We test protective clothing and spacesuit layers for clients, and we build our own test equipment. We need a walking thermal manikin: a life-size heated, sweating figure that walks in the garment under test, with the wheeled stand that moves it.

1. Twelve a year, at a build cost below €45,000 each, without the control cabinet.
2. The body is that of a man 1.70 to 1.80 m tall. Boots with soles up to 100 mm thick must clear the floor throughout the stride.
3. It walks at 45 double steps a minute, with the arm and leg of one side swinging against each other. Our test method asks for 630 mm of travel at the ankle and 530 mm at the wrist, each within 100 mm.
4. It wears up to 20 kg of clothing and equipment. Whatever holds the figure up must bear 1,000 N.
5. The skin stays at 34 °C in at least 30 separately heated and metered zones, face, hands and feet included. Each zone is read to 0.1 °C and gives up to 600 W a square metre. The metered power must be the heat that leaves the skin.
6. It sweats up to one litre an hour, fed by a 6 mm water tube.
7. Two people can put a one-piece coverall on it uncut. Elbows and knees keep the bend they are set to.
8. The motion may draw 550 W at 230 V. Our cabinet supplies heating and control: 48 V DC behind a 30 A fuse, and an RS-485 line.
9. It works from -20 to 50 °C, passes a chamber door 1.1 m wide and 2.5 m high, and walks within 2.5 m of floor length. It weighs at most 160 kg undressed and has braked wheels.
10. Guards follow ISO 13857 and ISO 13854, with an emergency stop in reach at front and rear.

The designer's answer:

## What the walk asks of the drive

The figure never carries itself; it only has to move as a walker does. I estimate 14 N m at the crank for 45 double steps a minute in a 20 kg suit, to be tested. The harder case is a limb that catches. If the drive slips at 45 N m with the crank 45° from dead centre, the lever is 60 mm and a coupler pulls with 45 / 0.060 = 750 N. That force sizes the linkage.

## Where the motion comes from

| Option | At the brief's limits | Result |
|---|---|---|
| Motors in hips and shoulders | Four of 50 W at 70% shed 60 W inside the body, 5% of its heating power | Spoils the measurement |
| Four actuators on the stand | Four drives to keep in phase | Cost, control |
| One gearmotor, two cranks | Phase is fixed by keys | Chosen |

The gearmotor gives 45 N m at 70 rpm. A belt from 24 to 30 teeth makes that 56 rpm and 56 N m, less belt losses. A slip hub lets go at 45 N m.

## One crank pin for an arm and a leg

The cranks have 85 mm throw and stand half a turn apart. Each pin drives two couplers. One pulls the leg lever 260 mm above its pivot, the other the arm lever 160 mm below its pivot, so arm and leg of one side oppose each other without gears. The leg lever swings from 22.5° back to 15.7° forward, the arm lever about 33° each way. Push rods carry this to ankle and wrist.

The price is overhang. The arm coupler pulls 120.5 mm beyond the pin's collar: 750 × 120.5 / 402 = 225 MPa in the 16 mm journal. The pin is therefore hardened and tempered 42CrMo4. A separate arm crank would shorten it, but needs a longer shaft and more bearings.

The nearer shaft bearing sees 750 × 320 / 120 = 2.0 kN, well within a UCP205's static 7.8 kN, even with the belt's pull. Each lever runs on two 6002 bearings 45 mm apart. The arm coupler pulls 58.5 mm from the outer one, so the inner one takes at most 750 × 58.5 / 45 = 975 N.

## Hanging the figure by its crown

A bracket at the back would pierce the garment. A 25 mm post through the crown stays above the collar. Two sloping booms hold it, 534 mm ahead of their masts: 500 N × 534 mm = 267 N m each, about 30 MPa in the profile.

The base rails reach 740 mm ahead of the cage, which puts the front castors at 690 mm and the hips at 497 mm. The hanging weight stays inside the wheels. The hip axis is 1,130 mm high, so the drooping toe passes about 180 mm above the floor at its lowest, with the knee bent 13°.

The frame is 50 mm slotted aluminium profile: 25 m at 2.1 kg/m, about 50 kg. Welded 50 × 3 steel tube at 4.4 kg/m would add nearly 60 kg and break the 160 kg limit.

## A skin whose heat can be metered

Laid-up shells would need 26 moulds for twelve bodies a year. Sintered PA12 needs none. Nylon insulates, so the wires go outside it: at 740 W/m², 4 mm of nylon would cost 740 × 0.004 / 0.25 = 12 K. Heater and nickel sense wire lie together under 0.6 mm of filled epoxy, which drops about 0.4 K.

There are 34 zones on six boards of six channels. Leg, chest and arm boards draw 5.7, 4.7 and 2.7 A, in pairs: 26.2 A × 48 V = 1.26 kW. The dosing valves add 1 A while they switch, and the water valve on the stand 0.1 A. That makes 27.3 A, only 9% under the 30 A fuse on estimated areas, so the boards must cap it: 600 W/m² over 1.8 m² takes 22.5 A.

Valves held open by current could shed 48 W inside the body, where no zone meters it. These latch, and draw current only while they switch. Opened and shut once a minute, one at a time, with pulses of 30 ms, the 36 valves shed 36 × 2 × 0.030 × 48 / 60 = 1.7 W, which the manifold meters.

## Joints that pass cables and hold a pose

Shoulders and hips turn on hollow stubs in dry acetal bushes, with the harness through 10 and 12 mm bores. A pin and lug stop the shoulder after 220° and so limit the cables' twist. Elbows, knees and ankles are forks with friction washers and disc springs, able to hold up to 8 N m (small) and 13 N m (large).

## Pieces and how they are made

At twelve a year nothing earns a tool.

| Family | Material | Process and what it asks |
|---|---|---|
| Frame | 6063-T6 | Sawn; slots take most screws, so few holes |
| Joining plates, spine, rod bars | 6061-T6 | Laser; flat outlines |
| Levers | 6063-T6 tube | Sawn, drilled; sleeves under bolts |
| Bones, lever hubs | 6061-T6 | Milled in two set-ups |
| Crankshaft, cranks | C45 | Turned and ground; milled, broached |
| Crank pins, lever axles | 42CrMo4 | Turned |
| Stubs, rod anchors | Stainless 303 | Turned, milled |
| Skin shells | PA12 | Sintered, wired, coated |
| Side panels | ABS | Routed; 15 mm holes on 10 mm collars |
| Belt guard | Polycarbonate | Routed, folded warm |

The panels' wide holes matter. Over 70 K and 1,130 mm between screws, ABS outgrows aluminium by about 5 mm.

## Bought parts, cables and water

Gearmotor, inverter box, belt, pulleys, pillow blocks, rod ends, castors, mesh guard, valve manifold, water valve and connectors are bought. Power and data enter at the eyes, on M16 and M12 threads that cannot be swapped, and water enters at the cheek. All three stay outside the garment. Inside, they run down the neck to a fuse block and the manifold, then through the stubs. Latching valves can stay open in a power cut, so the water first passes a valve on the cage's rear top rail that closes without power.

## Assembly, dressing, service

The cage comes first, then booms, crankshaft, motor and belt. The motor plate slides in the upright's slots to tension the belt. Levers and couplers follow, and the drive is turned once by hand. The manikin is built on the bench and hung by its post.

For dressing, the push rods unpin and each rod anchor comes out after one M4 screw. The arms then lift overhead. Hatches on upper arms and thighs open the limb boards.

## Check against the brief

1. Cost: not costed, so the €45,000 stays open until quotes are in. Profile, a single motor and mould-free shells serve it.
2. Height 1.74 m (1.70 to 1.80) and floor clearance 180 mm (soles 100): met.
3. Cadence, up to 56 a minute by the gearing: met; in a 20 kg suit, to be tested. Ankle travel is about 656 mm with a straight knee and 678 mm at 13° bend (530 to 730): met. Wrist travel is about 604 to 615 mm with elbows bent by 29 to 10°, and 622 mm with a straight elbow (430 to 630): met. For this the rod's hole in the arm lever is 570 mm below the pivot; at 580 mm a straight elbow would give 622 × 580 / 570 = 633 mm, 3 mm too much. At these bends the rods' slots mainly shift the middle of the swing. Stronger bends need longer rods: with a knee at 30° the ankle would travel about 740 mm, and drawing the rod out by 45 mm brings that to about 680 mm.
4. 20 kg worn, 1,000 N on the hanger: to be tested.
5. 34 zones: met. Flux is about 700 W/m² over an estimated 1.8 m², to be tested, as is the 0.1 °C reading. Metered power that is all the skin's heat: to be tested. The latching valves shed about 1.7 W inside the body, 0.1% of the full heating power, and the manifold's meter brings it into the balance.
6. Sweating: to be tested.
7. Dressing and held bends: to be tested. Cuffs ride up over the rod anchors behind wrist and ankle.
8. Supply: 550 W rated for the stand, of which the crank takes at most 45 N m × 4.7 rad/s = 212 W at 45 a minute: met on paper, to be measured. 27.3 A from the cabinet: not shown to suit the fuse until capped.
9. Height 2.20 m (2.5); width 0.87 m rolling, with the air probe that hangs at the side, 0.97 m with brake pedals turned out (1.1); length about 2.2 m walking (2.5), without the fence of point 10: met. Brakes on both front castors: met. Mass is about 137 kg by the model's volumes and rough densities, without cables and also without the fence, which leaves 160 - 137 = 23 kg for both; to be weighed. The temperature range is missed below 0 °C, where water in the stand's tube and valve freezes; both need trace heating, which the model lacks. The rest of the range is to be tested. Above 34 °C only evaporating sweat cools the skin, so dry tests there miss 34 °C; the buyer must say whether they are wanted.
10. Stops at front and rear: met on the stand, but out of reach once the fence below is up. The cranks pass 124 mm behind the mesh, against 120 mm required: met there. Guarding as a whole is missed. The cage's front and lower back are open, and the leg couplers' screw heads pass the uprights with 3 mm. Nobody may reach in while it runs, so before release the stand needs a fence of its own to ISO 13857, with a gate switch in the emergency stop circuit and stop buttons outside at front and rear. Whether it passes the chamber door, and keeps within 2.5 m of floor length and, together with the stand, within 160 kg, is to be worked out.

The model doesn't have the fence yet, nor its gate switch and stop buttons.

Two more weak spots remain. Near dead centre a caught limb can see more than 750 N before the hub slips: at 12° from it, 45 / (0.085 × sin 12°) = 2.5 kN bends the crank pin with 760 MPa, about its yield point. Each coupler needs a link that gives way first; none is drawn yet. And closed helmets, or suits with attached gloves and boots, cannot be worn walking without openings for post, plugs and rods. Whether such suits may be cut is still to be asked.

design.py (build123d, millimetres) builds the pieces and their assembly, and ends with product, the parts list, where each made piece names the folder of its shop programs. Its other words: bodies: what moves as one, the first standing still; joins: how the copies of a body hold; joints: a tree, each at 0 in the pose drawn; stops: copies that meet at the end of a range; loops: pins that close a linkage; couples: gears, screws, belts and cables; cables: drawn only; order: each copy with the way it comes from, and how far; show: about six seconds of the product at work; slack: loose by nature, but captive; slings: cloth or cord fast to two bodies; carries: the load of its use; yearly: how many are made in a year; spec: the ratings, loads, sizes and flows of such a product; drives: what moves each axis; tools: tool points with their payload. Part 1 of 5:

FILE: design.py
"""Walking thermal manikin on its wheeled motion stand.

One gearmotor turns two cranks. Each crank rocks a leg lever and an arm lever, and four push rods
swing the passive limbs of a heated, sweating manikin that hangs by its crown and wears the garment
under test. +x is the manikin's left and -y is forward. Limb pieces are drawn for the left side,
hanging straight down from their upper joint.
"""

import cmath
import functools
import math
from bisect import bisect
from collections import defaultdict, namedtuple
from contextlib import contextmanager
from itertools import accumulate

from build123d import *


RIGHT, LEFT = -1, 1
SIDES = {RIGHT: "right", LEFT: "left"}
BOTH = (-1, 1)
X, Y, Z = Vector(1, 0, 0), Vector(0, 1, 0), Vector(0, 0, 1)
PITCH = {3: 0.5, 4: 0.7, 5: 0.8, 6: 1, 8: 1.25, 10: 1.5, 12: 1.75, 16: 1.5, 20: 1.5}  # M16 and M20 are fine
CLEAR = {3: 3.4, 4: 4.5, 5: 5.5, 6: 6.6, 8: 9, 10: 11}
LEAD_IN, RELIEF_W, BOND, WASHER_T = 0.5, 3, 0.15, 1.6

# ---------------------------------------------------------------- stand
# 50 x 50 profile with two 6.5 slots a side for M6 slot nuts.
PROFILE, SLOT_PITCH, LIP, CORE_D, ACCESS_D = 50, 25, 2, 5, 6
HALF, SLOT = PROFILE / 2, SLOT_PITCH / 2
SLOT_FLANK = [(3.25, 0), (3.25, LIP), (7, LIP), (7, 3.5), (2.8, 8)]  # (half width, depth)
HOLLOW_ARM = [(8, 9.5), (8, 15.7), (3.3, 20.7), (3.3, 22.8)]  # (half width, distance from the middle)
CAGE_W, CAGE_D, CAGE_TOP, BASE_Z, BASE_AHEAD = 810, 1020, 1700, 130, 740
SIDE_X, REAR_Y, LOW_Z, TOP_Z = CAGE_W / 2 - HALF, CAGE_D - HALF, BASE_Z + HALF, CAGE_TOP - HALF  # middles of the rails
UPRIGHT_X, UPRIGHT_Y, MID_Z = 195, 265, 1020
ROOF_Y = (75, UPRIGHT_Y, 465)
BOOM_X, MAST_Y, HEEL_Y, BOOM_SLOPE, BOOM_L = 45, -47, 374, 19, 945
SLEEPER_TOP = CAGE_TOP + PROFILE
LENGTH = {"Base rail": BASE_AHEAD + CAGE_D, "Corner post": CAGE_TOP - BASE_Z - PROFILE, "Top side rail": CAGE_D - 2 * PROFILE,
          "Cross rail": CAGE_W - 2 * PROFILE, "Rear top rail": CAGE_W - 2 * PROFILE, "Upright": TOP_Z - LOW_Z - PROFILE,
          "Mid rail": SIDE_X - PROFILE, "Lever beam": 2 * UPRIGHT_X + PROFILE, "Sleeper": ROOF_Y[-1] - MAST_Y + PROFILE,
          "Mast": (HEEL_Y - MAST_Y) * math.tan(math.radians(BOOM_SLOPE)), "Boom": BOOM_L}
PLATE, THICK_PLATE, PLATE_R = 5, 10, 3
KNEE_PLATE_Z, KNEE_PLATE_AT, HEEL_PLATE_Y, HEEL_PLATE_AT, CHEEK_AT = 1852, (428, 478), 325, 60, (865, 915)  # ..._AT: along the boom
GUSSET_LEG, GUSSET_W, GUSSET_SHIFT = 55, 42, 2.5
CASTOR_Y, CASTOR_PLATE, CASTOR_HOLES, WHEEL_D, WHEEL_W, TRAIL = (-690, 100, 925), (60, 100), 75, 80, 26, 30
CASTOR_T = 12
CASTOR_H = BASE_Z - CASTOR_T
CASTOR_TURN = {RIGHT: (20, 15, 25), LEFT: (190, 200, 160)}
PANEL_T, PANEL_Y, PANEL_Z, TAB_Z, TAB_PITCH, TAB_W = 3, (57, 963), (186, 1640), (350, 915, 1480), 35, 30
GUARD_Z, GUARD_RIM, GUARD_OFF, GUARD_HOLE, GUARD_SHEET, MESH_PITCH, MESH_WIRE = (1015, 1670), 20, 44, 60, 0.8, 30, 2.5
OUTRIGGER_AT, OUTRIGGER_L, OUTRIGGER_LEG, OUTRIGGER_T, OUTRIGGER_HOLES = 765, 420, 45, 2, (20, 160)
OUTRIGGER_SLOT, OUTRIGGER_PITCH, OUTRIGGER_ROW = (28, 8), 45, 22
EYE_X, CORD_HOLE = -5, 290  # the elastic cord is knotted through the tail of the right leg lever
TIES = {"Base rail-1": 480, "Boom-1": 575, "Boom-2": 540}  # cable ties for the probes' wires, along these profiles

# ---------------------------------------------------------------- drive
# Points in the side view are complex numbers, y + z j.
PILLOW_X, PILLOW_H, PILLOW_L, PILLOW_W, PILLOW_FOOT, PILLOW_HOLES = 60, 36.5, 140, 38, 15, 105  # UCP205
PILLOW_SLOT, PILLOW_WASHER = (19, 13), (10.5, 20, 2)  # washers bridge the slots in its feet
# On their stands the cranks sweep no nearer than 120 to the mesh, as ISO 13857 asks behind its openings.
BEARING_STAND, SWITCH_Z, SWITCH_GAP = (40, 80, 4), 30, 2  # tube: width, height, wall
CRANK_AT = complex(REAR_Y - HALF - THICK_PLATE - BEARING_STAND[1] - PILLOW_H, 1378)
THROW, CRANK_ANGLE, CRANK_T, CRANK_HUB, CRANK_EYE, SHAFT_D = 85, -15, 20, 56, 40, 25
KEY_W, KEY_H, KEY_L, KEY_SEAT, KEY_WAY = 8, 7, 16, 4, 3.3  # DIN 6885
BEARING_PLATE, BEARING_SCREWS = (2 * PILLOW_X + BEARING_STAND[0], 200), 75
BELT_PITCH, BELT_W, BELT_SPAN, BELT_BACK, MOTOR_TEETH, CRANK_TEETH = 8, 30, 612, 2.5, 24, 30  # 1440-8M-30
MOTOR_Y, MOTOR_FRAME, MOTOR_L, MOTOR_PILOT, MOTOR_HOLES, MOTOR_PLATE = 880, 130, 280, 60, 84, 150
MOTOR_AT = complex(MOTOR_Y, CRANK_AT.imag - math.sqrt(BELT_SPAN ** 2 - (CRANK_AT.real - MOTOR_Y) ** 2))
MOTOR_FACE, PULLEY_HUB, PULLEY_SCREW, SLIP_HUB, SLIP_SCREW = -HALF - THICK_PLATE, 45, 24, 68, 32
NIP_Y, NIP_Z, NIP_T, NIP_GAP = (780, 960, 1010), (700, 990, 1240), 2, 4  # front, step, back; floor, step, top
BOX_X, BOX_SIZE, BOX_SCREWS, STOP_DOWN = -190, (220, 270, 110), 70, 90
STOP_Z, STOP_SIZE, STOP_SCREWS, STOP_GLAND = 1300, (68, 68, 54), 90, 15  # the stop button at the front
SERVICE_X, SERVICE_SIZE, SERVICE_SCREWS, EARTH_X = -170, (150, 70, 45), 50, -320
VALVE_X, VALVE_SCREWS, VALVE_LEAD_Z = -300, 28, 40  # the water valve, beside the service connector
MAINS_X = 325  # where the mains lead hangs from the mid rail
BOX_GLANDS, SERVICE_GLANDS, GLAND = (-80, -40, 0, 40, 80), (-60, -30, 0, 30, 60), 20
# The leg levers pass their beam, and the arm rods the uprights, with the 25 of room for a finger of ISO 13854.
LEG_PIVOT, LEG_LEVER_X, LEG_LEVER, LEG_TAIL, LEG_COUPLER, LEG_ROD = complex(210, 1135), 125, 890, 260, 648, 636
ARM_PIVOT, ARM_LEVER_X, ARM_LEVER, ARM_ROCKER, ARM_COUPLER, ARM_ROD = complex(UPRIGHT_Y, 1600), 285, 570, 160, 586, 786
LEVER_RANGE = {"leg": 24, "arm": 35}
TUBE, TUBE_WALL, TUBE_START, TUBE_PAST, CRUSH_D = 30, 3, 26, 40, 15
HUB_D, TONGUE, TONGUE_L, HUB_BOLTS = 2 * TUBE_START, TUBE - 2 * (TUBE_WALL + BOND), 95, (40, 80)
BEARING_BORE, BEARING_D, BEARING_W, BEARING_PRESS = 15, 32, 9, 0.01  # 6002 C3, in an M7 seat at each end of a housing
HOUSING_D, HOUSING_L, HOUSING_LIP, HOUSING_IN = 40, 54, 28, 16  # ..._IN: from the lever's middle to the inner end
PIVOT_T, PIVOT_GRIP, AXLE_BLOCK, LEVER_BEAM_FACE = 40, 13, (40, 94), UPRIGHT_Y + HALF
AXLE_COLLAR = ARM_LEVER_X - HOUSING_IN - UPRIGHT_X - HALF - PIVOT_T
CRANK_X = 132  # outer face of the cranks
RodEnd = namedtuple("RodEnd", "d head width ball ball_w reach seat nut")  # ISO 12240-4, series K
M10_END, M8_END = RodEnd(10, 28, 10.5, 19, 14, 48, 30, 5), RodEnd(8, 22, 9, 16, 12, 42, 28, 4)
M16_END = RodEnd(16, 42, 15, 28.5, 21, 66, 44, 8)
BIG_ENDS = {"leg": M16_END, "arm": M10_END}  # on the crank pin
BALL_SPACER, THRUST_SPACER = 3, 4
LEG_COUPLER_X = LEG_LEVER_X + TUBE / 2 + BALL_SPACER + M10_END.ball_w / 2
ARM_COUPLER_X = ARM_LEVER_X - TUBE / 2 - BALL_SPACER - M10_END.ball_w / 2
BAR_W, BAR_T, BAR_PLAY, EYE_BUSH, EYE_BORE = 25, 5, 0.2, 15, 12
ROD_BLOCK, BLOCK_SCREWS, SLIDE_END, SLIDE_SLOT, SLIDE_SCREWS = (14, 55), (58, 74), 290, (95, 275), (140, 230)  # from the limb's pin
SLIDE_OFF = {"leg": ROD_BLOCK[0] / 2, "arm": 29}  # from the plane of the limb out to the bars

# ---------------------------------------------------------------- manikin: skeleton and pose
HIP_AT, LEAN = complex(-497, 1130), 5
SHOULDER_Y, SHOULDER_Z, CROWN_Z, POST_Z, CLAMP_Z, POST_TOP = 10, 485, 868, 922, 968, 1000  # along the spine, from the hip axis
UPPER_ARM, FOREARM, THIGH, CALF, SOLE = 290, 240, 410, 390, 70
ARM_X, LEG_X = 218, 90  # middle planes of the bones
ARMHOLE_X, CROTCH_X, JOINT_GAP = 170, 34, 3
ELBOW_BEND, KNEE_BEND, TOES_DOWN = {RIGHT: 10, LEFT: 29}, {RIGHT: 0, LEFT: 13}, 20
HINGE_RANGE, ANKLE_RANGE = 90, 20
SHOULDER_RANGE, HIP_RANGE = (-50, 170), (-30, 90)  # from the spine, forward positive
POST_D, JAW, JAW_SCREWS = 25, (10, 40, 60), (14.5, 20)

# ---------------------------------------------------------------- manikin: frame and joints
SPINE_Y, SPINE_T, SPINE_W, SPINE_WAIST = 30, 8, 190, 108
BEAM_X, BEAM_Y, BEAM_H, BEAM_WINDOW = 158, -20, 44, (78, 138, 24)
PELVIS_X, PELVIS_Z, PELVIS_WINDOW = 28, (-26, 74), 26
FRAME_BOLTS = {"beam": [(x, SHOULDER_Z) for x in (-60, -25, 25, 60)], "pelvis": [(14 * s, z) for s in BOTH for z in (32, 60)]}
FRONT_POSTS = [(82 * s, z) for s in BOTH for z in (125, 225, 290, 430)]
BACK_WELLS = [(82 * s, z) for s in BOTH for z in (150, 200, 315, 405)]
SHELL_POST_D, WELL_D, WELL_FLOOR, CHEST_SEAM, YOKE_Y = 18, 9, 5, 250, 6  # above CHEST_SEAM, front and back part at YOKE_Y
MANIFOLD, MANIFOLD_Z, MANIFOLD_SCREWS = (130, 150, 12), 200, (116, 136)
SPINE_WINDOWS = [(96, 120, MANIFOLD_Z), (34, 126, 385)]  # width, height, middle
FUSE_BLOCK, FUSE_Z, FUSE_SCREWS = (104, 32, 30), 295, 116
BOARD, BOARD_HOLES, BOARD_HOLE_D, BOARD_LIFT = (120, 44, 1.6), (112, 34), 3.2, 4
BUS_PLUG, ZONE_PLUGS = (51, 0), [(15.5 * k - 44.5, 16) for k in range(6)]
CHEST_BOARDS, ARM_BOARD, LEG_BOARD = [(-42, 375), (42, 375)], -146, -250
# Shoulder and hip: a hub with two bushes runs on a hollow stub.
Pivot = namedtuple("Pivot", "name d thread root bore collar flats bush hub flange screws seat bone_x bone_t bone_w")
SHOULDER = Pivot("Shoulder", 20, 16, 20, 10, 30, 27, 25, 34, 58, (14, 19), BEAM_X, ARM_X, 16, 44)
# The hip stub holds by eight fine threads, 0.6 diameters; they strip at 90 kN, and a hand at the ankle gives 10 kN.
HIP = Pivot("Hip", 25, 20, 15, 12, 36, 32, 30, 40, 66, (16, 21), PELVIS_X, LEG_X, 20, 50)
COLLAR_T, STUB_THREAD, BUSH_FLANGE, BUSH_L, FLANGE_T, SPIGOT, END_PLAY, BONE_TOP = 8, 15, 2, 16, 8, 4, 0.2, 29
# A pin in the top of the upper arm bone meets a lug on the stub's washer, and so limits the twist of the arm's cables
STOP_WASHER, LUG_R, SHOULDER_PIN_X, SHOULDER_PIN_TIP, SHOULDER_PIN_L = (16.2, 27, 5), 16.5, 1.5, 14.2, 16
# Elbow, knee and ankle: a tongue between friction washers and two springy cheeks. Two nested disc springs, as
# (bore, diameter, thickness, fitted height), give 8 N m at the small hinge and 13 N m at the large; the nut sets less.
Hinge = namedtuple("Hinge", "name pin shank thread tongue cheek washer bolts spring")
SMALL = Hinge("Small", 10, 25, 8, 12, 5, 28, (42, 66), (8.2, 16, 0.9, 1))
LARGE = Hinge("Large", 12, 30, 10, 16, 6, 30, (56, 80), (10.2, 20, 1.1, 1.2))
HINGE_R, FORK_DEPTH, FRICTION_T, STOP_R, STOP_D, STOP_PLAY, DOWEL_D, DOWEL_SPAN = 22, 26, 2, 20, 8, 0.2, 6, 26
WRIST_BONE_W, WRIST_SPIGOT, FOOT_BONE = 24, 30, 54
# A cross screw keeps each rod anchor in its bone, with the fork in the plane of the swing; the anchors come out for dressing.
ANCHOR_SPIGOT, ANCHOR_SCREW = {"arm": 8, "leg": 12}, 10
ANCHOR_STUD, ANCHOR_NECK, ANCHOR_HEAD, ANCHOR_SLOT, ANCHOR_PIN = 16, {"arm": 12, "leg": 16}, (22, 33), 25, {"arm": 43, "leg": 76}
WRIST_ANCHOR, ANKLE_ANCHOR = complex(WRIST_BONE_W / 2, -230), complex(HINGE_R, -340)

# ---------------------------------------------------------------- manikin: skin
# Rows are (z, x0, x1, y0, y1, fullness); fullness 2 is an ellipse.
WALL, HEAD_WALL, BULKHEAD, SEAM, PORE_D, WAY_D, PIN_PORT = 4, 7, 8, 0.4, 2, 14, 24
TAPE, TAPE_GAP, TAPE_W = 2, 1.3, 5  # sponge tape, and the seam that squeezes it
HEATER_VOLTS, HEATER_FLUX, WIRE_PITCH, COAT, LEAD_D = 48, 740, 2.5, 0.6, 2.5  # flux in W a square metre
TERMINAL_D, TERMINAL_L = 5, 3.5
HEAD_ROWS = [(566, -57, 57, -62, 54, 2), (598, -57, 57, -65, 52, 2), (614, -58, 58, -80, 52, 2),
             (626, -60, 60, -108, 52, 2), (643, -64, 64, -119, 53, 2.05), (672, -70, 70, -124, 58, 2.15),
             (710, -78, 78, -126, 75, 2.25), (750, -82, 82, -124, 86, 2.25), (CROWN_Z, -81, 81, -117, 87, 2.15)]
HEAD_DOME, NECK, NECK_Y, NECK_WAY = 88, (57, 58), -4.7, (32, -12, 22)
FACE_Y, FACE_Z, FACE_SCREW, NECK_PLATE, NECK_SCREW, NECK_COLLAR = -62, 608, (52, -77, 765), HEAD_ROWS[0][0], 648, 36
# Features of the face, mirrored: (x, z, half width, reach up, reach down, height).
FACE = {"nose ridge": (0, 712, 11, 38, 11, 17), "nose tip": (0, 709, 12, 11, 9, 6), "nostril": (15, 706, 9, 10, 7, 8),
        "brow": (30, 779, 26, 14, 9, 3), "eye socket": (33, 757, 19, 13, 14, -7), "cheekbone": (52, 724, 20, 16, 24, 2),
        "upper lip": (0, 680, 23, 10, 5, 6), "mouth": (0, 674, 28, 3, 3, -2), "lower lip": (0, 667, 20, 4, 6, 5),
        "chin": (0, 641, 24, 11, 12, 6)}
EYES, CHEEK, FITTING_D, FITTING_SEAT, FITTING_BACK = [(-32, -111, 757), (32, -111, 757)], (-38, -115, 716), 16, 24, -99
HEAD_PORES, SIDE_PORES = [(s * x, z) for x, z in ((40, 803), (28, 683)) for s in BOTH], [(-35, 796), (-38, 662)]
TORSO_ROWS = [(-86, -150, 150, -74, 88, 2.3), (0, -160, 160, -92, 112, 2.4), (60, -150, 150, -102, 108, 2.4),
              (120, -134, 134, -106, 94, 2.4), (200, -141, 141, -114, 98, 2.5), (300, -155, 155, -124, 108, 2.6),
              (390, -162, 162, -122, 112, 2.9), (455, -173, 173, -102, 106, 2.8), (503, -177, 177, -80, 92, 2.5),
              (530, -158, 158, -72, 79, 2.2), (557, -104, 104, -70, 68, 2), (580, -64, 64, -69, 61, 2)]
CROTCH_DOME, NECK_SEAL_Z = 52, TORSO_ROWS[-1][0] - TAPE_W
TORSO_PORES = [(x, z) for x in (-110, -40, 40, 110) for z in (175, 270, 360, 460)]
SHOULDER_R, ELBOW_R, HIP_R, KNEE_R, ANKLE_R, GROIN_R = 46, 35, 83, 50, 28, 122
UPPER_ARM_ROWS = [(-272, -41, 41, -43, 43, 2.1), (-220, -42, 42, -45, 45, 2.1), (-140, -40, 41, -50, 49, 2.2),
                  (-70, -44, 39, -51, 51, 2.3), (SHOULDER_R, -84, 33, -48, 48, 2.4)]
FOREARM_ROWS = [(-FOREARM, -15, 27, -30, 30, 2.3), (-190, -19, 29, -31, 31, 2.2), (-120, -32, 37, -39, 39, 2.1),
                (-60, -37, 39, -42, 41, 2.1), (ELBOW_R, -ELBOW_R, ELBOW_R, -ELBOW_R, ELBOW_R, 2)]
THIGH_ROWS = [(-392, -56, 56, -59, 59, 2.1), (-330, -60, 60, -65, 63, 2.1), (-220, -72, 72, -79, 77, 2.1),
              (-120, -78, 78, -84, 84, 2.2), (HIP_R, -100, 80, -HIP_R, HIP_R, 2.3)]
CALF_ROWS = [(-366, -35, 35, -40, 40, 2.1), (-310, -34, 34, -38, 40, 2.1), (-220, -46, 46, -44, 56, 2.1),
             (-130, -56, 56, -49, 66, 2.1), (-60, -52, 52, -49, 55, 2.1), (KNEE_R, -KNEE_R, KNEE_R, -KNEE_R, KNEE_R, 2)]
BULKHEADS = {"upper arm": (-46, -70), "forearm": (-110, -180), "thigh": (-80, -150, -172), "calf": (-90, -149, -171, -260)}
PORES = {"upper arm": (-110, -190), "forearm": (-75, -145), "thigh": (-115, -210, -255, -300), "calf": (-120, -195, -235)}
THIGH_SEAM, CALF_SEAM = -161, -160
PORE_WAYS, HAND_PORE, FOOT_WELL_Y = [Vector(1, 2 * s, 0).normalized() for s in BOTH], ((12, -2, -24), (26, -2, -52)), -30
# A hatch lies over each limb's board: (its parting plane in x, its middle)
HATCHES, HATCH_L, HATCH_SCREWS, HATCH_LUG = {"upper arm": (31, ARM_BOARD), "thigh": (48, LEG_BOARD)}, 154, 142, (8.5, 20)
HATCH_WINDOW, DECK, GASKET_W, GASKET_T, GASKET_SEAT = (47, 122), (5, 2.5), 4.5, 3, 2.2  # deck: thickness in the shell and in the hatch
# The foot's rows run from heel to toe: (forward, x0, x1, sole, top, fullness).
FOOT_ROWS = [(-62, -31, 31, -SOLE, 2, 2.5), (5, -35, 35, -SOLE, 16, 2.6), (45, -36, 43, -SOLE, 0, 2.6),
             (90, -34, 56, -SOLE, -19, 2.7), (135, -30, 66, -SOLE, -33, 2.9), (200, -24, 64, -SOLE, -42, 2.9)]
HEEL_DOME, TOE_DOME, PALM_DOME, FINGER_DOME, THUMB_DOME = 30, 30, 18, 10, 11
PALM_ROWS = [(-106, 0, 23, -44, 44, 2.8), (-52, -11, 27, -43, 41, 2.5), (-22, -15, 27, -35, 34, 2.3), (-SEAM, *FOREARM_ROWS[0][1:])]
# Fingers: (root x, y, z, tip x, y, z, radius at the root, at the tip).
FINGERS = [(11, -28, -66, 3, -50, -168, 10, 8.5), (12, -9, -68, 2, -20, -178, 9, 8.5),
           (12, 10, -70, 2, 10, -172, 9, 8.5), (11, 29, -62, 4, 43, -154, 9, 7.5)]
THUMB_ROWS = [(-114, -35, -16, -58, -39, 2), (-84, -35, -13, -58, -36, 2), (-60, -32, -6, -55, -27, 2),
              (-38, -25, 9, -46, -8, 2), (-8, -9, 13, -24, -2, 2)]

# ---------------------------------------------------------------- garment under test
CLOTH = 1.5
WAIST = (-146, 146, -120, 108, 2.4)
BELT_Z, BELT_H, BELT_T, BUCKLE = 88, 62, 3, (62, 72, 8)
BODICE_ROWS = [(BELT_Z, *WAIST), (BELT_Z + BELT_H + 12, *WAIST), (210, -158, 158, -131, 120, 2.6),
               (290, -166, 166, -140, 134, 3), (390, -172, 172, -134, 130, 3), (455, -181, 181, -113, 118, 2.8),
               (508, -189, 189, -89, 101, 2.5), (538, -170, 170, -80, 86, 2.2), (565, -114, 114, -77, 75, 2),
               (589, -68, 68, -73, 65, 2)]
COLLAR_ROWS, COLLAR_TILT = [(570, -101, 101, -104, 76, 2), (594, -82, 82, -90, 70, 2), (618, -64, 64, -74, 62, 2)], 0.44
SLEEVE_ROWS = [(-530, -34, 46, -44, 46, 2), (-490, -39, 50, -49, 52, 2), (-400, -43, 52, -54, 56, 2),
               (-290, -46, 54, -56, 60, 2.2), (-210, -46, 54, -60, 64, 2.3), (-140, -50, 52, -62, 68, 2.3),
               (-70, -64, 48, -60, 66, 2.3), (54, -98, 41, -56, 59, 2.4)]
LEFT_SLEEVE_ROWS = [(-530, -34, 40, -39, 45, 2), (-490, -39, 42, -40, 52, 2), (-400, -43, 46, -48, 60, 2),
                    (-290, -46, 49, -55, 54, 2.2), (-210, -46, 48, -53, 59, 2.3), (-140, -50, 46, -55, 66, 2.3),
                    (-70, -64, 43, -55, 66, 2.3), (54, -98, 38, -53, 59, 2.4)]
SLEEVE_DOME, ARMHOLE_D, CUFF_SEAM = 54, 64, {"arm": 110, "leg": 235}  # seams: below the elbow and the knee
# Behind, each hem rides up and rests on its rod anchor: two points of its line, from the elbow or the knee.
HEMS = {"arm": (complex(5, -245), complex(70, -208)), "leg": (complex(15, -412), complex(105, -296))}
TROUSER_SEAM = (-230, 4, 178, -90, 104, 2.2)
SEAT_ROWS = [TROUSER_SEAM, (-160, -8, 181, -99, 112, 2.3), (-90, -80, 182, -110, 122, 2.6),
             (0, -181, 181, -116, 130, 2.8), (48, -169, 169, -119, 122, 2.7), (BELT_Z, *WAIST)]
RISE_SEAM = [(-150, 130), (-150, 70), (-107, 70), (-98, 0), (-62, -96), (70, -96), (108, -30), (170, -30), (170, 130)]
TROUSER_ROWS = [(-818, 24, 156, -86, 84, 2.1), (-740, 18, 162, -90, 80, 2.1), (-620, 19, 161, -74, 90, 2.1),
                (-500, 20, 162, -60, 94, 2.1), (-410, 18, 164, -66, 94, 2.1), (-320, 11, 170, -78, 98, 2.1), TROUSER_SEAM]
# Folds: (z, bearing from the front, half span in degrees, rise over that span, half width, height).
SLEEVE_FOLDS = [(-497, 40, 60, 10, 11, 5), (-464, 70, 50, -14, 11, 5), (-330, 30, 45, 18, 13, 4), (-285, 60, 50, -16, 12, 5),
                (-240, 35, 40, 20, 14, 4), (-150, 70, 40, 50, 22, 4)]
SEAT_FOLDS = [(-70, 45, 30, 22, 13, 5), (-120, 25, 40, 26, 15, 5), (-165, 70, 35, 20, 14, 4)]
TROUSER_FOLDS = [(-320, 50, 45, 30, 16, 5), (-385, 30, 55, 14, 12, 6), (-430, 70, 60, -18, 13, 6), (-520, 90, 40, 60, 24, 5),
                 (-690, 30, 55, -16, 15, 6), (-745, 70, 50, 14, 13, 4)]
BODICE_FOLDS = [(235, 60, 16, 20, 16, 4), (235, -60, 16, -20, 16, 4)]
# Sewn-on strips: (x at the foot, z at the foot, x at the head, z at the head, width).
ZIP_PLACKET, CHEST_POCKET, HIP_POCKET, FLY = (0, BELT_Z + BELT_H + 8, 0, 562, 22), (64, 190, 64, 372, 24), (150, -60, 128, 50, 14), (15, -50, 15, 80, 22)
THROAT, ZIP_PULL, BELT_LOOPS = [(0, 564), (13, 592), (-13, 592)], (5, 14, 2), (3, 8, 14, 19)


# ================================================================ the linkage in the side view
def turn(degrees):
    return cmath.rect(1, math.radians(degrees))


def hanging(length, swing):
    """The end of a link that hangs from the origin, swung forward by swing."""
    return -1j * length * turn(-swing)


def swing_of(link):
    return -math.degrees(cmath.phase(link * 1j))


def meeting(a, reach_a, b, reach_b, pick=min):
    """Where links from a and b meet: the lower place, or with max the upper."""
    span = abs(b - a)
    angle = math.degrees(math.acos((reach_a ** 2 + span ** 2 - reach_b ** 2) / (2 * reach_a * span)))
    return pick((a + (b - a) / span * reach_a * turn(s * angle) for s in BOTH), key=lambda p: p.imag)


def yz(point):
    return point.real, point.imag


def on_boom(along, above=0):
    return complex(HEEL_Y, SLEEPER_TOP) + complex(-along, HALF + above) * turn(-BOOM_SLOPE)


def on_spine(y, z):
    return HIP_AT + complex(y, z) * turn(LEAN)


Chain = namedtuple("Chain", "crank_pin rocker_pin lever rod_pin anchor root upper middle lower")


def chain(side, limb):
    """Pins and angles of one limb's linkage, from its crank pin to its elbow or knee."""
    pivot, rocker, coupler, lever, rod, root, upper, bend, anchor = {
        "leg": (LEG_PIVOT, -LEG_TAIL, LEG_COUPLER, LEG_LEVER, LEG_ROD, HIP_AT, THIGH, -KNEE_BEND[side], ANKLE_ANCHOR),
        "arm": (ARM_PIVOT, ARM_ROCKER, ARM_COUPLER, ARM_LEVER, ARM_ROD, on_spine(SHOULDER_Y, SHOULDER_Z), UPPER_ARM,
                ELBOW_BEND[side], WRIST_ANCHOR)}[limb]
    crank_pin = CRANK_AT - side * THROW * turn(CRANK_ANGLE)
    rocker_pin = meeting(pivot, abs(rocker), crank_pin, coupler, min if rocker > 0 else max)
    angle = swing_of((rocker_pin - pivot) / rocker)
    rod_pin = pivot + hanging(lever, angle)
    reach = hanging(upper, 0) + (anchor + ANCHOR_PIN[limb]) * turn(-bend)
    pin = meeting(root, abs(reach), rod_pin, rod)
    swing = swing_of(pin - root) - swing_of(reach)
    return Chain(crank_pin, rocker_pin, angle, rod_pin, pin, root, swing, root + hanging(upper, swing), swing + bend)


CHAINS = {(side, limb): chain(side, limb) for side in SIDES for limb in ("leg", "arm")}


# ================================================================ features that many pieces share
UP = (Align.CENTER, Align.CENTER, Align.MIN)
Bore = namedtuple("Bore", "at along d depth kind", defaults=["drill"])  # kind: drill, blind, flat, ream, tap, blind tap or core tap
RUN_OUT = 3  # pitches that a blind hole is drilled past its thread


def facing(point, normal, x_dir=None):
    return Location(Plane(origin=point, x_dir=x_dir, z_dir=normal))


def peg(start, along, d, length, mode=Mode.ADD):
    with Locations(facing(start, along)):
        Cylinder(d / 2, length, align=UP, mode=mode)


def block(xs, ys, zs, mode=Mode.ADD):
    with Locations(tuple(sum(pair) / 2 for pair in (xs, ys, zs))):
        Box(*(abs(b - a) for a, b in (xs, ys, zs)), mode=mode)


def about(size, middle=0):
    return middle - size / 2, middle + size / 2


def corners(width, height):
    return [(a * width / 2, b * height / 2) for a in BOTH for b in BOTH]


def drill(bores):
    """Cuts the holes of a table; a blind thread is drilled on at its core size."""
    cutters = [Solid.make_cylinder(b.d / 2, b.depth, Plane(b.at, z_dir=b.along)) for b in bores]
    cutters += [Solid.make_cylinder((b.d - PITCH[b.d]) / 2, b.depth + RUN_OUT * PITCH[b.d], Plane(b.at, z_dir=b.along))
                for b in bores if b.kind == "blind tap"]
    cutters += [Solid.make_cone(b.d / 2, 0.1, 0.3 * b.d, Plane(Vector(b.at) + b.along * b.depth, z_dir=b.along))
                for b in bores if b.kind == "blind"]
    if cutters:
        add(cutters, mode=Mode.SUBTRACT)


def outline(points, radius=0, plane=Plane.XY):
    """A polygon with rounded corners."""
    area = sum(a[0] * b[1] - a[1] * b[0] for a, b in zip(points, [*points[1:], points[0]]))
    with BuildSketch(plane) as sketch:
        Polygon(*(points if area > 0 else points[::-1]), align=None)
        if radius:
            fillet(sketch.vertices(), radius)
    return sketch.sketch


def oblong(us, vs):
    return [(us[0], vs[0]), (us[1], vs[0]), (us[1], vs[1]), (us[0], vs[1])]


def plate(points, thickness, bores, plane=Plane.XY, radius=PLATE_R):
    with BuildPart() as piece:
        extrude(outline(points, radius, plane), thickness)
        drill(bores)
    return piece.part


def lead_in(piece, *diameters):
    """Chamfers the mouths of the bores of these diameters."""
    chamfer([e for e in piece.edges().filter_by(GeomType.CIRCLE) if e.is_closed and round(2 * e.radius, 2) in diameters], LEAD_IN)


Step = namedtuple("Step", "d length threaded", defaults=[False])
Turned = namedtuple("Turned", "steps bore seat", defaults=[0, None])  # seat: a counterbore at each end


def contour(steps, reliefs=True):
    """(radius, z) along a stepped shaft: free edges are chamfered, and each thread ends in a relief."""
    points, z = [], 0
    for k, (d, length, threaded) in enumerate(steps):
        ends = []
        for end, inward, beside in ((z, 1, steps[k - 1].d if k else 0), (z + length, -1, steps[k + 1].d if k + 1 < len(steps) else 0)):
            edge = 0.8 * PITCH[d] if threaded else LEAD_IN
            if beside < d:
                ends.append([(d / 2 - edge, end), (d / 2, end + inward * edge)])
            elif threaded and reliefs:
                root = d / 2 - round(0.7 * PITCH[d], 1)
                ends.append([(root, end), (root, end + inward * RELIEF_W), (d / 2, end + inward * RELIEF_W)])
            else:
                ends.append([(d / 2, end)])
        points += ends[0] + ends[1][::-1]
        z += length
    return list(dict.fromkeys(points))


def turned(shape, bores=(), flats=0):
    """A turned piece standing on z = 0; flats is the spanner size on its second step."""
    length, r = sum(step.length for step in shape.steps), shape.bore / 2
    mouth = [(r + 0.3, 0), (r, 0.3)] if r else [(0, 0)]
    if shape.seat:
        wide, deep = shape.seat.d / 2, shape.seat.length
        mouth = [(wide + 0.3, 0), (wide, 0.3), (wide, deep), (r, deep)]
    inside = [(radius, length - z) for radius, z in mouth] + mouth[::-1]
    with BuildPart() as piece:
        revolve(outline(contour(shape.steps) + inside, plane=Plane.XZ), Axis.Z)
        for s in BOTH if flats else ():
            block((s * flats / 2, s * flats), about(2 * flats), (0, shape.steps[0].length + COLLAR_T), Mode.SUBTRACT)
        drill(bores)
    return piece.part


# ================================================================ lofted skins
def domed(row, depth):
    """Rows that close an end over depth, from its tip inward."""
    z, x0, x1, y0, y1, n = row
    x, y = (x0 + x1) / 2, (y0 + y1) / 2
    return [(z + depth * (1 - math.sqrt(1 - f * f)), x + (x0 - x) * f, x + (x1 - x) * f, y + (y0 - y) * f, y + (y1 - y) * f, n)
            for f in (0.12, 0.25, 0.4, 0.55, 0.7, 0.8, 0.9, 0.96, 1)]


def with_domes(rows, bottom, top, wall=0):
    return [*(domed(rows[0], bottom - wall) if bottom else rows[:1]), *rows[1:-1], *(domed(rows[-1], wall - top)[::-1] if top else rows[-1:])]


def row_steps(rows):
    return [math.hypot(b[0] - a[0], max(abs(v - u) for u, v in zip(a[1:5], b[1:5]))) for a, b in zip(rows, rows[1:])]


def evened(rows, count):
    """Rows at even steps, on curves through the given ones that never overshoot them."""
    steps = row_steps(rows)
    rates = [[(v - u) / h for u, v in zip(a, b)] for a, b, h in zip(rows, rows[1:], steps)]
    slopes = [rates[0], *([2 * p * q / (p + q) if p * q > 0 else 0 for p, q in zip(a, b)] for a, b in zip(rates, rates[1:])), rates[-1]]
    out = []
    for i in range(count):
        s, k = i * sum(steps) / (count - 1), 0
        while k < len(steps) - 1 and s > steps[k]:
            s, k = s - steps[k], k + 1
        t, h = s / steps[k], steps[k]
        out.append([(1 + 2 * t) * (1 - t) ** 2 * a + t * (1 - t) ** 2 * h * p + t * t * (3 - 2 * t) * b + t * t * (t - 1) * h * q
                    for a, b, p, q in zip(rows[k], rows[k + 1], slopes[k], slopes[k + 1])])
    return out


def row_at(rows, z):
    return min(evened(rows, 400), key=lambda row: abs(row[0] - z))


def ring(row, around, crowd):
    """Points round one row, starting one step past the back; crowd draws them together at the front."""
    z, x0, x1, y0, y1, n = row
    full = lambda v: math.copysign(abs(v) ** (2 / n), v) / 2
    turns = [k * math.pi / 120 for k in range(241)]
    fine = [((x0 + x1) / 2 - (x1 - x0) * full(math.sin(t)), (y0 + y1) / 2 + (y1 - y0) * full(math.cos(t))) for t in turns]
    run = [0, *accumulate(math.dist(a, b) for a, b in zip(fine, fine[1:]))]
    points = []
    for k in range(around):
        s = run[-1] * (k / around + crowd * math.sin(math.tau * k / around) / math.tau)
        i = bisect(run, s) - 1
        f = (s - run[i]) / (run[i + 1] - run[i])
        points.append(Vector(*(a + (b - a) * f for a, b in zip(fine[i], fine[i + 1])), z))
    return points[1:] + points[:1]


def skin(rows, wall=0, bottom=0, top=0, shape=None, count=20, around=16, crowd=0):
    """A smooth solid along z through rows; with wall, the room inside it, which runs past an open end.

    bottom and top close that end with a dome of that depth; shape(point, row) moves each point.
    """
    if wall:
        near = [(rows[max(k - 1, 0)], rows[min(k + 1, len(rows) - 1)]) for k in range(len(rows))]
        rows = [(r[0], *(r[i] + wall * math.hypot(1, (b[i] - a[i]) / (b[0] - a[0])) * (1 if i % 2 else -1) for i in range(1, 5)), r[5])
                for r, (a, b) in zip(rows, near)]
        rows[0] = (rows[0][0] + (wall if bottom else -0.5), *rows[0][1:])
        rows[-1] = (rows[-1][0] - (wall if top else -0.5), *rows[-1][1:])
    wires = []
    for row in evened(with_domes(rows, bottom, top, wall), count):
        points = [shape(p, row) if shape else p for p in ring(row, around, crowd)]
        wires.append(Wire([Edge.make_spline(points, periodic=True, parameters=list(range(around + 1)))]))
    return Solid.make_loft(wires)


def facial(p, row):
    """Raises the features of the face out of the front of the head."""
    rise = sum(high * math.exp(-((p.X - at) / wide) ** 2 - ((p.Z - z) / (up if p.Z > z else down)) ** 2)
               for x, z, wide, up, down, high in FACE.values() for at in {x, -x})
    return p - Vector(0, rise * (p.Y < (row[3] + row[4]) / 2), 0)


def draped(folds, pivot=0, angle=0, ease=1):
    """Cloth with its folds, bent forward by angle over ease to each side of the joint at height pivot."""
    def shape(p, row):
        out = (p - Vector((row[1] + row[2]) / 2, (row[3] + row[4]) / 2, p.Z)).normalized()
        bearing = math.degrees(math.atan2(out.X, -out.Y))
        for z, at, span, rise, wide, high in folds:
            off = ((bearing - at + 180) % 360 - 180) / span
            p += out * high * math.exp(-off ** 2 - ((p.Z - z - rise * off) / wide) ** 2)
        t = min(max((pivot + ease - p.Z) / (2 * ease), 0), 1)
        return (p - Vector(0, 0, pivot)).rotate(Axis.X, -angle * t * t * (3 - 2 * t)) + Vector(0, 0, pivot)
    return shape


def finger_rows(x0, y0, z0, x1, y1, z1, root, tip):
    """A tapering finger that curls toward the palm."""
    at = lambda t: (x0 + (x1 - x0) * t * t, y0 + (y1 - y0) * t, z0 + (z1 - z0) * t, root + (tip - root) * t)
    return [(z, x - r, x + r, y - r, y + r, 2) for x, y, z, r in map(at, (1, 0.7, 0.35, 0))]


# ================================================================ stand: profiles and plates
def quarter_turns(points):
    return [[yz(complex(*p) * 1j ** k) for p in points] for k in range(4)]


@functools.cache
def profile_section():
    slot = [(s * w, HALF - depth) for s in BOTH for w, depth in SLOT_FLANK[::-s]]
    arm = [(-s * w, reach) for s in BOTH for w, reach in HOLLOW_ARM[::-s]]
    with BuildSketch() as section:
        RectangleRounded(PROFILE, PROFILE, 1.5)
        for s in BOTH:
            for points in quarter_turns([(u + s * SLOT, v) for u, v in slot]):
                add(outline(points), mode=Mode.SUBTRACT)
        add(outline(sum(quarter_turns(arm), [])), mode=Mode.SUBTRACT)
        with GridLocations(SLOT_PITCH, SLOT_PITCH, 2, 2):
            Circle(CORE_D / 2, mode=Mode.SUBTRACT)
    return section.sketch


QUAD = corners(SLOT_PITCH, SLOT_PITCH)


def end_threads(name):
    return [Bore((u, v, z), way, 6, 18, "core tap") for z, way in ((0, Z), (LENGTH[name], -Z)) for u, v in QUAD]


def key_holes(*places):
    """Holes through which a key reaches the end screws of the rails that butt on at these places."""
    return [Bore((-HALF, u, z + v), X, ACCESS_D, PROFILE) for z in places for u, v in QUAD]


PROFILE_BORES = {"Base rail": key_holes(BASE_AHEAD + UPRIGHT_Y, BASE_AHEAD + REAR_Y),
                 "Top side rail": key_holes(*(y - PROFILE for y in ROOF_Y)), "Cross rail": end_threads("Cross rail")}


def profile(name):
    with BuildPart() as piece:
        extrude(profile_section(), LENGTH[name])
        drill(PROFILE_BORES.get(name, []))
    return piece.part


def make_base_rail():
    return profile("Base rail")


def make_corner_post():
    return profile("Corner post")


def make_top_side_rail():
    return profile("Top side rail")


def make_cross_rail():
    return profile("Cross rail")


def make_rear_top_rail():
    return profile("Rear top rail")


def make_upright():
    return profile("Upright")


def make_mid_rail():
    return profile("Mid rail")


def make_lever_beam():
    return profile("Lever beam")


def make_sleeper():
    return profile("Sleeper")


def make_boom():
    return profile("Boom")


def make_mast():
    with BuildPart() as piece:
        extrude(profile_section(), LENGTH["Mast"] + HALF)
        split(bisect_by=Plane((0, 0, LENGTH["Mast"]), z_dir=Z.rotate(Axis.X, -BOOM_SLOPE)), keep=Keep.BOTTOM)
    return piece.part


def quad_bores(*middles, thickness=PLATE):
    return [Bore((x + u, y + v, thickness), -Z, CLEAR[6], thickness) for x, y in middles for u, v in QUAD]


def boom_bores(*places):
    return [Bore((*yz(on_boom(along + u, v)), PLATE), -Z, CLEAR[6], PLATE) for along in places for u, v in QUAD]


def make_joining_plate():
    return plate(oblong(about(2 * PROFILE), about(PROFILE)), PLATE, quad_bores((-HALF, 0), (HALF, 0)))


def make_long_joining_plate():
    return plate(oblong(about(3 * PROFILE), about(PROFILE)), PLATE, quad_bores((-PROFILE, 0), (0, 0), (PROFILE, 0)))


def make_mast_plate():
    rear, front = KNEE_PLATE_AT[0] - HALF, KNEE_PLATE_AT[1] + HALF
    points = [yz(on_boom(*p)) for p in ((rear, -HALF), (rear, HALF), (front, HALF), (front, -HALF))]
    points += [(MAST_Y + s * HALF, KNEE_PLATE_Z - HALF) for s in BOTH]
    return plate(points, PLATE, quad_bores((MAST_Y, KNEE_PLATE_Z)) + boom_bores(*KNEE_PLATE_AT))


def make_heel_plate():
    points = [yz(on_boom(HEEL_PLATE_AT + a * HALF, b * HALF)) for a, b in ((-1, 1), (1, 1), (1, -1))]
    points += [(HEEL_PLATE_Y + s * HALF, CAGE_TOP + 1) for s in BOTH]
    return plate(points, PLATE, quad_bores((HEEL_PLATE_Y, CAGE_TOP + HALF)) + boom_bores(HEEL_PLATE_AT))


HANGER_CHEEK_BORES = [*boom_bores(*CHEEK_AT), Bore((*yz(on_spine(0, CLAMP_Z)), PLATE), -Z, 10.2, PLATE),
                      *(Bore((*yz(on_spine(a * JAW_SCREWS[0], CLAMP_Z + b * JAW_SCREWS[1])), PLATE), -Z, CLEAR[4], PLATE)
                        for a, b in corners(2, 2))]


def make_hanger_cheek():
    points = [yz(on_boom(CHEEK_AT[0] - HALF, s * HALF)) for s in BOTH]
    points += [yz(on_spine(a * JAW[1] / 2, CLAMP_Z + b * JAW[2] / 2)) for a, b in ((1, 1), (-1, 1), (-1, -1))]
    return plate([*points, yz(on_boom(BOOM_L, -HALF))], PLATE, HANGER_CHEEK_BORES)


JAW_BORES = [Bore((a * JAW_SCREWS[0], b * JAW_SCREWS[1], JAW[0]), -Z, 4, JAW[0], "tap") for a, b in corners(2, 2)]
JAW_BORES += [Bore((0, 0, JAW[0]), -Z, CLEAR[10], JAW[0])]
JAW_BACK = BOOM_X - HALF - PLATE


def make_clamp_jaw():
    with BuildPart() as piece:
        extrude(outline(oblong(about(JAW[1]), about(JAW[2])), PLATE_R), JAW[0])
        peg((0, -JAW[2] / 2, JAW_BACK), Y, POST_D, JAW[2], Mode.SUBTRACT)
        drill(JAW_BORES)
    return piece.part


CASTOR_BORES = [Bore((x, y, CASTOR_T), -Z, CLEAR[6], CASTOR_T) for x, y in corners(SLOT_PITCH, CASTOR_HOLES)]
CASTOR_BORES += [Bore((0, 0, CASTOR_T), -Z, 12, CASTOR_T, "tap")]


def make_castor_plate():
    return plate(oblong(*map(about, CASTOR_PLATE)), CASTOR_T, CASTOR_BORES)


TAB_BORES = [Bore((0, 0, PLATE), -Z, CLEAR[6], PLATE), Bore((TAB_PITCH, 0, PLATE), -Z, 5, PLATE, "tap")]
PANEL_SCREWS = [(CAGE_D / 2 + s * (CAGE_D / 2 - HALF - SLOT - TAB_PITCH), z) for s in BOTH for z in TAB_Z]


def make_panel_tab():
    return plate(oblong((-SLOT, TAB_PITCH + SLOT), about(TAB_W)), PLATE, TAB_BORES)


PANEL_COLLAR, PANEL_HOLE = Turned([Step(20, 2), Step(10, PANEL_T)], CLEAR[5]), 15


def make_panel_collar():
    """Its spigot takes the screw's load past the plastic sheet."""
    return turned(PANEL_COLLAR)


def make_side_panel():
    """The wide holes let the sheet grow in the warm chamber and shrink in the cold one."""
    return plate(oblong(PANEL_Y, PANEL_Z), PANEL_T, [Bore((*p, PANEL_T), -Z, PANEL_HOLE, PANEL_T) for p in PANEL_SCREWS])


OUTRIGGER_SLOTS = [OUTRIGGER_L - HALF - k * OUTRIGGER_PITCH for k in range(5)]


def make_outrigger():
    """A slotted angle along x: one leg lies on z = 0, and the other rises at y = OUTRIGGER_LEG."""
    leg, t = OUTRIGGER_LEG, OUTRIGGER_T
    with BuildPart() as piece:
        with BuildSketch(Plane.YZ) as section:
            Polygon((0, 0), (leg, 0), (leg, leg), (leg - t, leg), (leg - t, t), (0, t), align=None)
            fillet(section.vertices().sort_by_distance((leg, 0, 0))[0], 2 * t)
            fillet(section.vertices().sort_by_distance((leg - t, t, 0))[0], t)
        extrude(amount=OUTRIGGER_L)
        for plane, row in ((Plane.XY, leg - OUTRIGGER_ROW), (Plane.XZ.offset(-leg), OUTRIGGER_ROW)):
            with BuildSketch(plane):
                with Locations([(OUTRIGGER_L - x, row) for x in OUTRIGGER_SLOTS]):
                    SlotOverall(*OUTRIGGER_SLOT)
            extrude(amount=t, mode=Mode.SUBTRACT)
        drill([Bore((OUTRIGGER_L - x, SLOT, 0), Z, CLEAR[6], t) for x in OUTRIGGER_HOLES])
    return piece.part


GUARD_PILLAR = Turned([Step(18, GUARD_OFF)], CLEAR[6])


def make_guard_pillar():
    return turned(GUARD_PILLAR)


# ================================================================ drive
BEARING_PLATE_BORES = [*quad_bores((0, -BEARING_SCREWS), (0, BEARING_SCREWS), thickness=THICK_PLATE),
                       *(Bore((*p, THICK_PLATE), -Z, CLEAR[10], THICK_PLATE) for p in corners(2 * PILLOW_X, PILLOW_HOLES))]


def make_bearing_plate():
    return plate(oblong(*map(about, BEARING_PLATE)), THICK_PLATE, BEARING_PLATE_BORES, radius=8)


BEARING_STAND_BORES = [*(Bore((0, -BEARING_STAND[1] / 2, z), Y, CLEAR[10], BEARING_STAND[1]) for z in about(PILLOW_HOLES)),
                       Bore((-BEARING_STAND[0] / 2, 0, SWITCH_Z), X, 12.5, BEARING_STAND[0])]


def make_bearing_stand():
    """With one of them drawn out, the belt passes through the gap. The right one carries the inductive switch."""
    wide, high, wall = BEARING_STAND
    with BuildPart() as piece:
        with BuildSketch():
            Rectangle(wide, high)
            Rectangle(wide - 2 * wall, high - 2 * wall, mode=Mode.SUBTRACT)
        extrude(amount=PILLOW_L / 2, both=True)
        drill(BEARING_STAND_BORES)
    return piece.part


MOTOR_PLATE_BORES = [*quad_bores(*((REAR_Y - MOTOR_Y, z) for z in about(MOTOR_PLATE - PROFILE)), thickness=THICK_PLATE),
                     *(Bore((*p, THICK_PLATE), -Z, CLEAR[8], THICK_PLATE) for p in corners(MOTOR_HOLES, MOTOR_HOLES)),
                     Bore((0, 0, THICK_PLATE), -Z, MOTOR_PILOT + 0.5, THICK_PLATE)]


def make_motor_plate():
    """It slides down the slots of the rear upright to tension the belt."""
    return plate(oblong((-MOTOR_PLATE / 2, CAGE_D - MOTOR_Y), about(MOTOR_PLATE)), THICK_PLATE, MOTOR_PLATE_BORES, radius=8)


NIP_X = {RIGHT: -HALF, LEFT: HALF + THICK_PLATE}  # inner faces of the guard
NIP_SCREWS, NIP_SCREW_Y, NIP_SCREW_Z = 100, REAR_Y - SLOT, {RIGHT: 920, LEFT: 840}
NIP_NOTCH = (MOTOR_Y - MOTOR_PLATE / 2 - NIP_GAP, round(MOTOR_AT.imag + MOTOR_PLATE / 2 + NIP_GAP))
NIP_FLOOR = (NIP_Y[0] + 3 * NIP_T, REAR_Y - HALF - NIP_GAP)


def make_riser():
    bores = [Bore((0, y, THICK_PLATE), -Z, CLEAR[10], THICK_PLATE) for y in about(NIP_SCREWS)]
    return plate(oblong(about(TAB_W), about(NIP_SCREWS + TAB_W)), THICK_PLATE, bores)

def make_nip_guard():
    """A clear channel round the belt, with a floor. The upright closes its back, and the motor plate its notch."""
    t, (right, left), floor = NIP_T, NIP_X.values(), NIP_Z[0]
    with BuildPart() as piece:
        for out, mode in ((t, Mode.ADD), (0, Mode.SUBTRACT)):
            extrude(outline(oblong((2 * right, left + out), (floor + t - out, NIP_Z[1])), t + out, Plane.XZ.offset(-NIP_FLOOR[1])),
                    NIP_FLOOR[1] - NIP_FLOOR[0], mode=mode)
        block((right + NIP_GAP, left + t), NIP_FLOOR, (floor, floor + 2 * t), Mode.INTERSECT)
        with BuildSketch(Plane.XY.offset(floor + 2 * t)):
            for out, mode in ((t, Mode.ADD), (0, Mode.SUBTRACT)):
                add(outline(oblong((right - out, left + out), (NIP_Y[0] + t - out, CAGE_D)), t + out), mode=mode)
        extrude(amount=NIP_Z[2] - floor - 2 * t)
        for xs, y, zs in ((about(4 * left), NIP_Y[2], NIP_Z[::2]), (about(4 * left), NIP_Y[1], NIP_Z[1:]),
                          ((2 * right, 0), NIP_NOTCH[0], (floor + 2 * t, NIP_NOTCH[1]))):
            block(xs, (y, CAGE_D), zs, Mode.SUBTRACT)
        drill([Bore((NIP_X[s], NIP_SCREW_Y, z), X * s, CLEAR[6] + 1, t) for s in SIDES for z in about(NIP_SCREWS, NIP_SCREW_Z[s])])
    return piece.part


CRANKSHAFT = Turned([Step(SHAFT_D - 0.02, 2 * CRANK_X)])
KEY_SEATS = [(CRANK_T / 2, 1), (CRANK_X, 1), (2 * CRANK_X - CRANK_T / 2, -1)]  # (z, side): the cranks stand half a turn apart
KEY_FLOOR = SHAFT_D / 2 - KEY_SEAT


def key_seat(z, side=1):
    return facing((side * KEY_FLOOR, 0, z), X * side, Z)


def make_crankshaft():
    with BuildPart() as piece:
        add(turned(CRANKSHAFT))
        with BuildSketch(*(key_seat(*seat) for seat in KEY_SEATS)):
            SlotOverall(KEY_L, KEY_W)
        extrude(amount=KEY_H, mode=Mode.SUBTRACT)
    return piece.part


PIN_ROOT, PIN_COLLAR, PIN_SLEEVE_D, PIN_WASHER = 20, 24, 20, 6
CRANK_BORES = [Bore((0, 0, CRANK_T), -Z, SHAFT_D, CRANK_T, "ream"), Bore((THROW, 0, CRANK_T), -Z, PIN_ROOT, CRANK_T, "ream"),
               Bore((-CRANK_HUB / 2, 0, CRANK_T / 2), X, 6, (CRANK_HUB - SHAFT_D) / 2 + 1, "tap")]


def make_crank():
    flank = turn(math.degrees(math.acos((CRANK_HUB - CRANK_EYE) / 2 / THROW)))
    hub, eye = flank * CRANK_HUB / 2, THROW + flank * CRANK_EYE / 2
    with BuildPart() as piece:
        with BuildSketch():
            with BuildLine():
                ThreePointArc(yz(hub), (-CRANK_HUB / 2, 0), yz(hub.conjugate()))
                Line(yz(hub.conjugate()), yz(eye.conjugate()))
                ThreePointArc(yz(eye.conjugate()), (THROW + CRANK_EYE / 2, 0), yz(eye))
                Line(yz(eye), yz(hub))
            make_face()
        extrude(amount=CRANK_T)
        drill(CRANK_BORES)
        lead_in(piece, SHAFT_D, PIN_ROOT)
        block((0, SHAFT_D / 2 + KEY_WAY), about(KEY_W), (0, CRANK_T), Mode.SUBTRACT)
    return piece.part


BALL_SPACER_SHAPE = Turned([Step(PIN_SLEEVE_D, BALL_SPACER)], 10.2)
THRUST_SPACER_SHAPE = Turned([Step(20, THRUST_SPACER)], 12.2)
PIN_WASHER_SHAPE = Turned([Step(PIN_SLEEVE_D, PIN_WASHER)], BALL_SPACER_SHAPE.bore)
PIN_SLEEVE_L = ARM_COUPLER_X - LEG_COUPLER_X - (M10_END.ball_w + M16_END.ball_w) / 2 - PIN_WASHER
CRANK_PIN = Turned([Step(PIN_ROOT + 0.04, CRANK_T - 0.5), Step(PIN_COLLAR, LEG_COUPLER_X - M16_END.ball_w / 2 - CRANK_X),
                    Step(M16_END.d - 0.02, M16_END.ball_w + PIN_SLEEVE_L - 0.5)])
CRANK_PIN_L = sum(step.length for step in CRANK_PIN.steps)
CRANK_PIN_BORES = [Bore((0, 0, CRANK_PIN_L), -Z, 10, 20, "blind tap")]


def make_ball_spacer():
    return turned(BALL_SPACER_SHAPE)


def make_thrust_spacer():
    return turned(THRUST_SPACER_SHAPE)


def make_crank_pin():
    """Pressed into the crank up to its collar. When a held arm makes the hub slip, 750 N at its end bend it with 230 MPa."""
    return turned(CRANK_PIN, CRANK_PIN_BORES)


def make_crank_pin_sleeve():
    """Through it the pin's end screw clamps the balls of both couplers."""
    return washer(M16_END.d + 0.2, PIN_SLEEVE_D, PIN_SLEEVE_L)


def make_crank_pin_washer():
    """It carries the end screw's force from the small ball's face out to the sleeve, clear of the pin's end."""
    return turned(PIN_WASHER_SHAPE)


COUPLER_D = {"leg": 22, "arm": 16}
COUPLER_L = {limb: centres - BIG_ENDS[limb].seat - M10_END.seat for limb, centres in (("leg", LEG_COUPLER), ("arm", ARM_COUPLER))}


def coupler_bores(limb):
    return [Bore((0, 0, 0), Z, BIG_ENDS[limb].d, 24, "blind tap"), Bore((0, 0, COUPLER_L[limb]), -Z, M10_END.d, 24, "blind tap")]


def coupler(limb):
    with BuildPart() as piece:
        Cylinder(COUPLER_D[limb] / 2, COUPLER_L[limb], align=UP)
        drill(coupler_bores(limb))
    return piece.part


def make_leg_coupler():
    return coupler("leg")


def make_arm_coupler():
    return coupler("arm")


# Bearings 45 apart bear a sideways push of 150 N at a lever's tip.
HOUSING_SEAT = HOUSING_IN + TONGUE / 2
# The housing slides into its hub with retaining compound, so that its seats keep their size.
BEARING_HOUSING = Turned([Step(HOUSING_D + 4, HOUSING_L - HOUSING_SEAT), Step(HOUSING_D - 0.04, HOUSING_SEAT)], HOUSING_LIP,
                         Step(BEARING_D - BEARING_PRESS, BEARING_W))
BEARING_SPACER = Turned([Step(20, HOUSING_L - 2 * BEARING_W)], BEARING_BORE + 0.5)


def make_bearing_housing():
    return turned(BEARING_HOUSING)


def make_bearing_spacer():
    return turned(BEARING_SPACER)
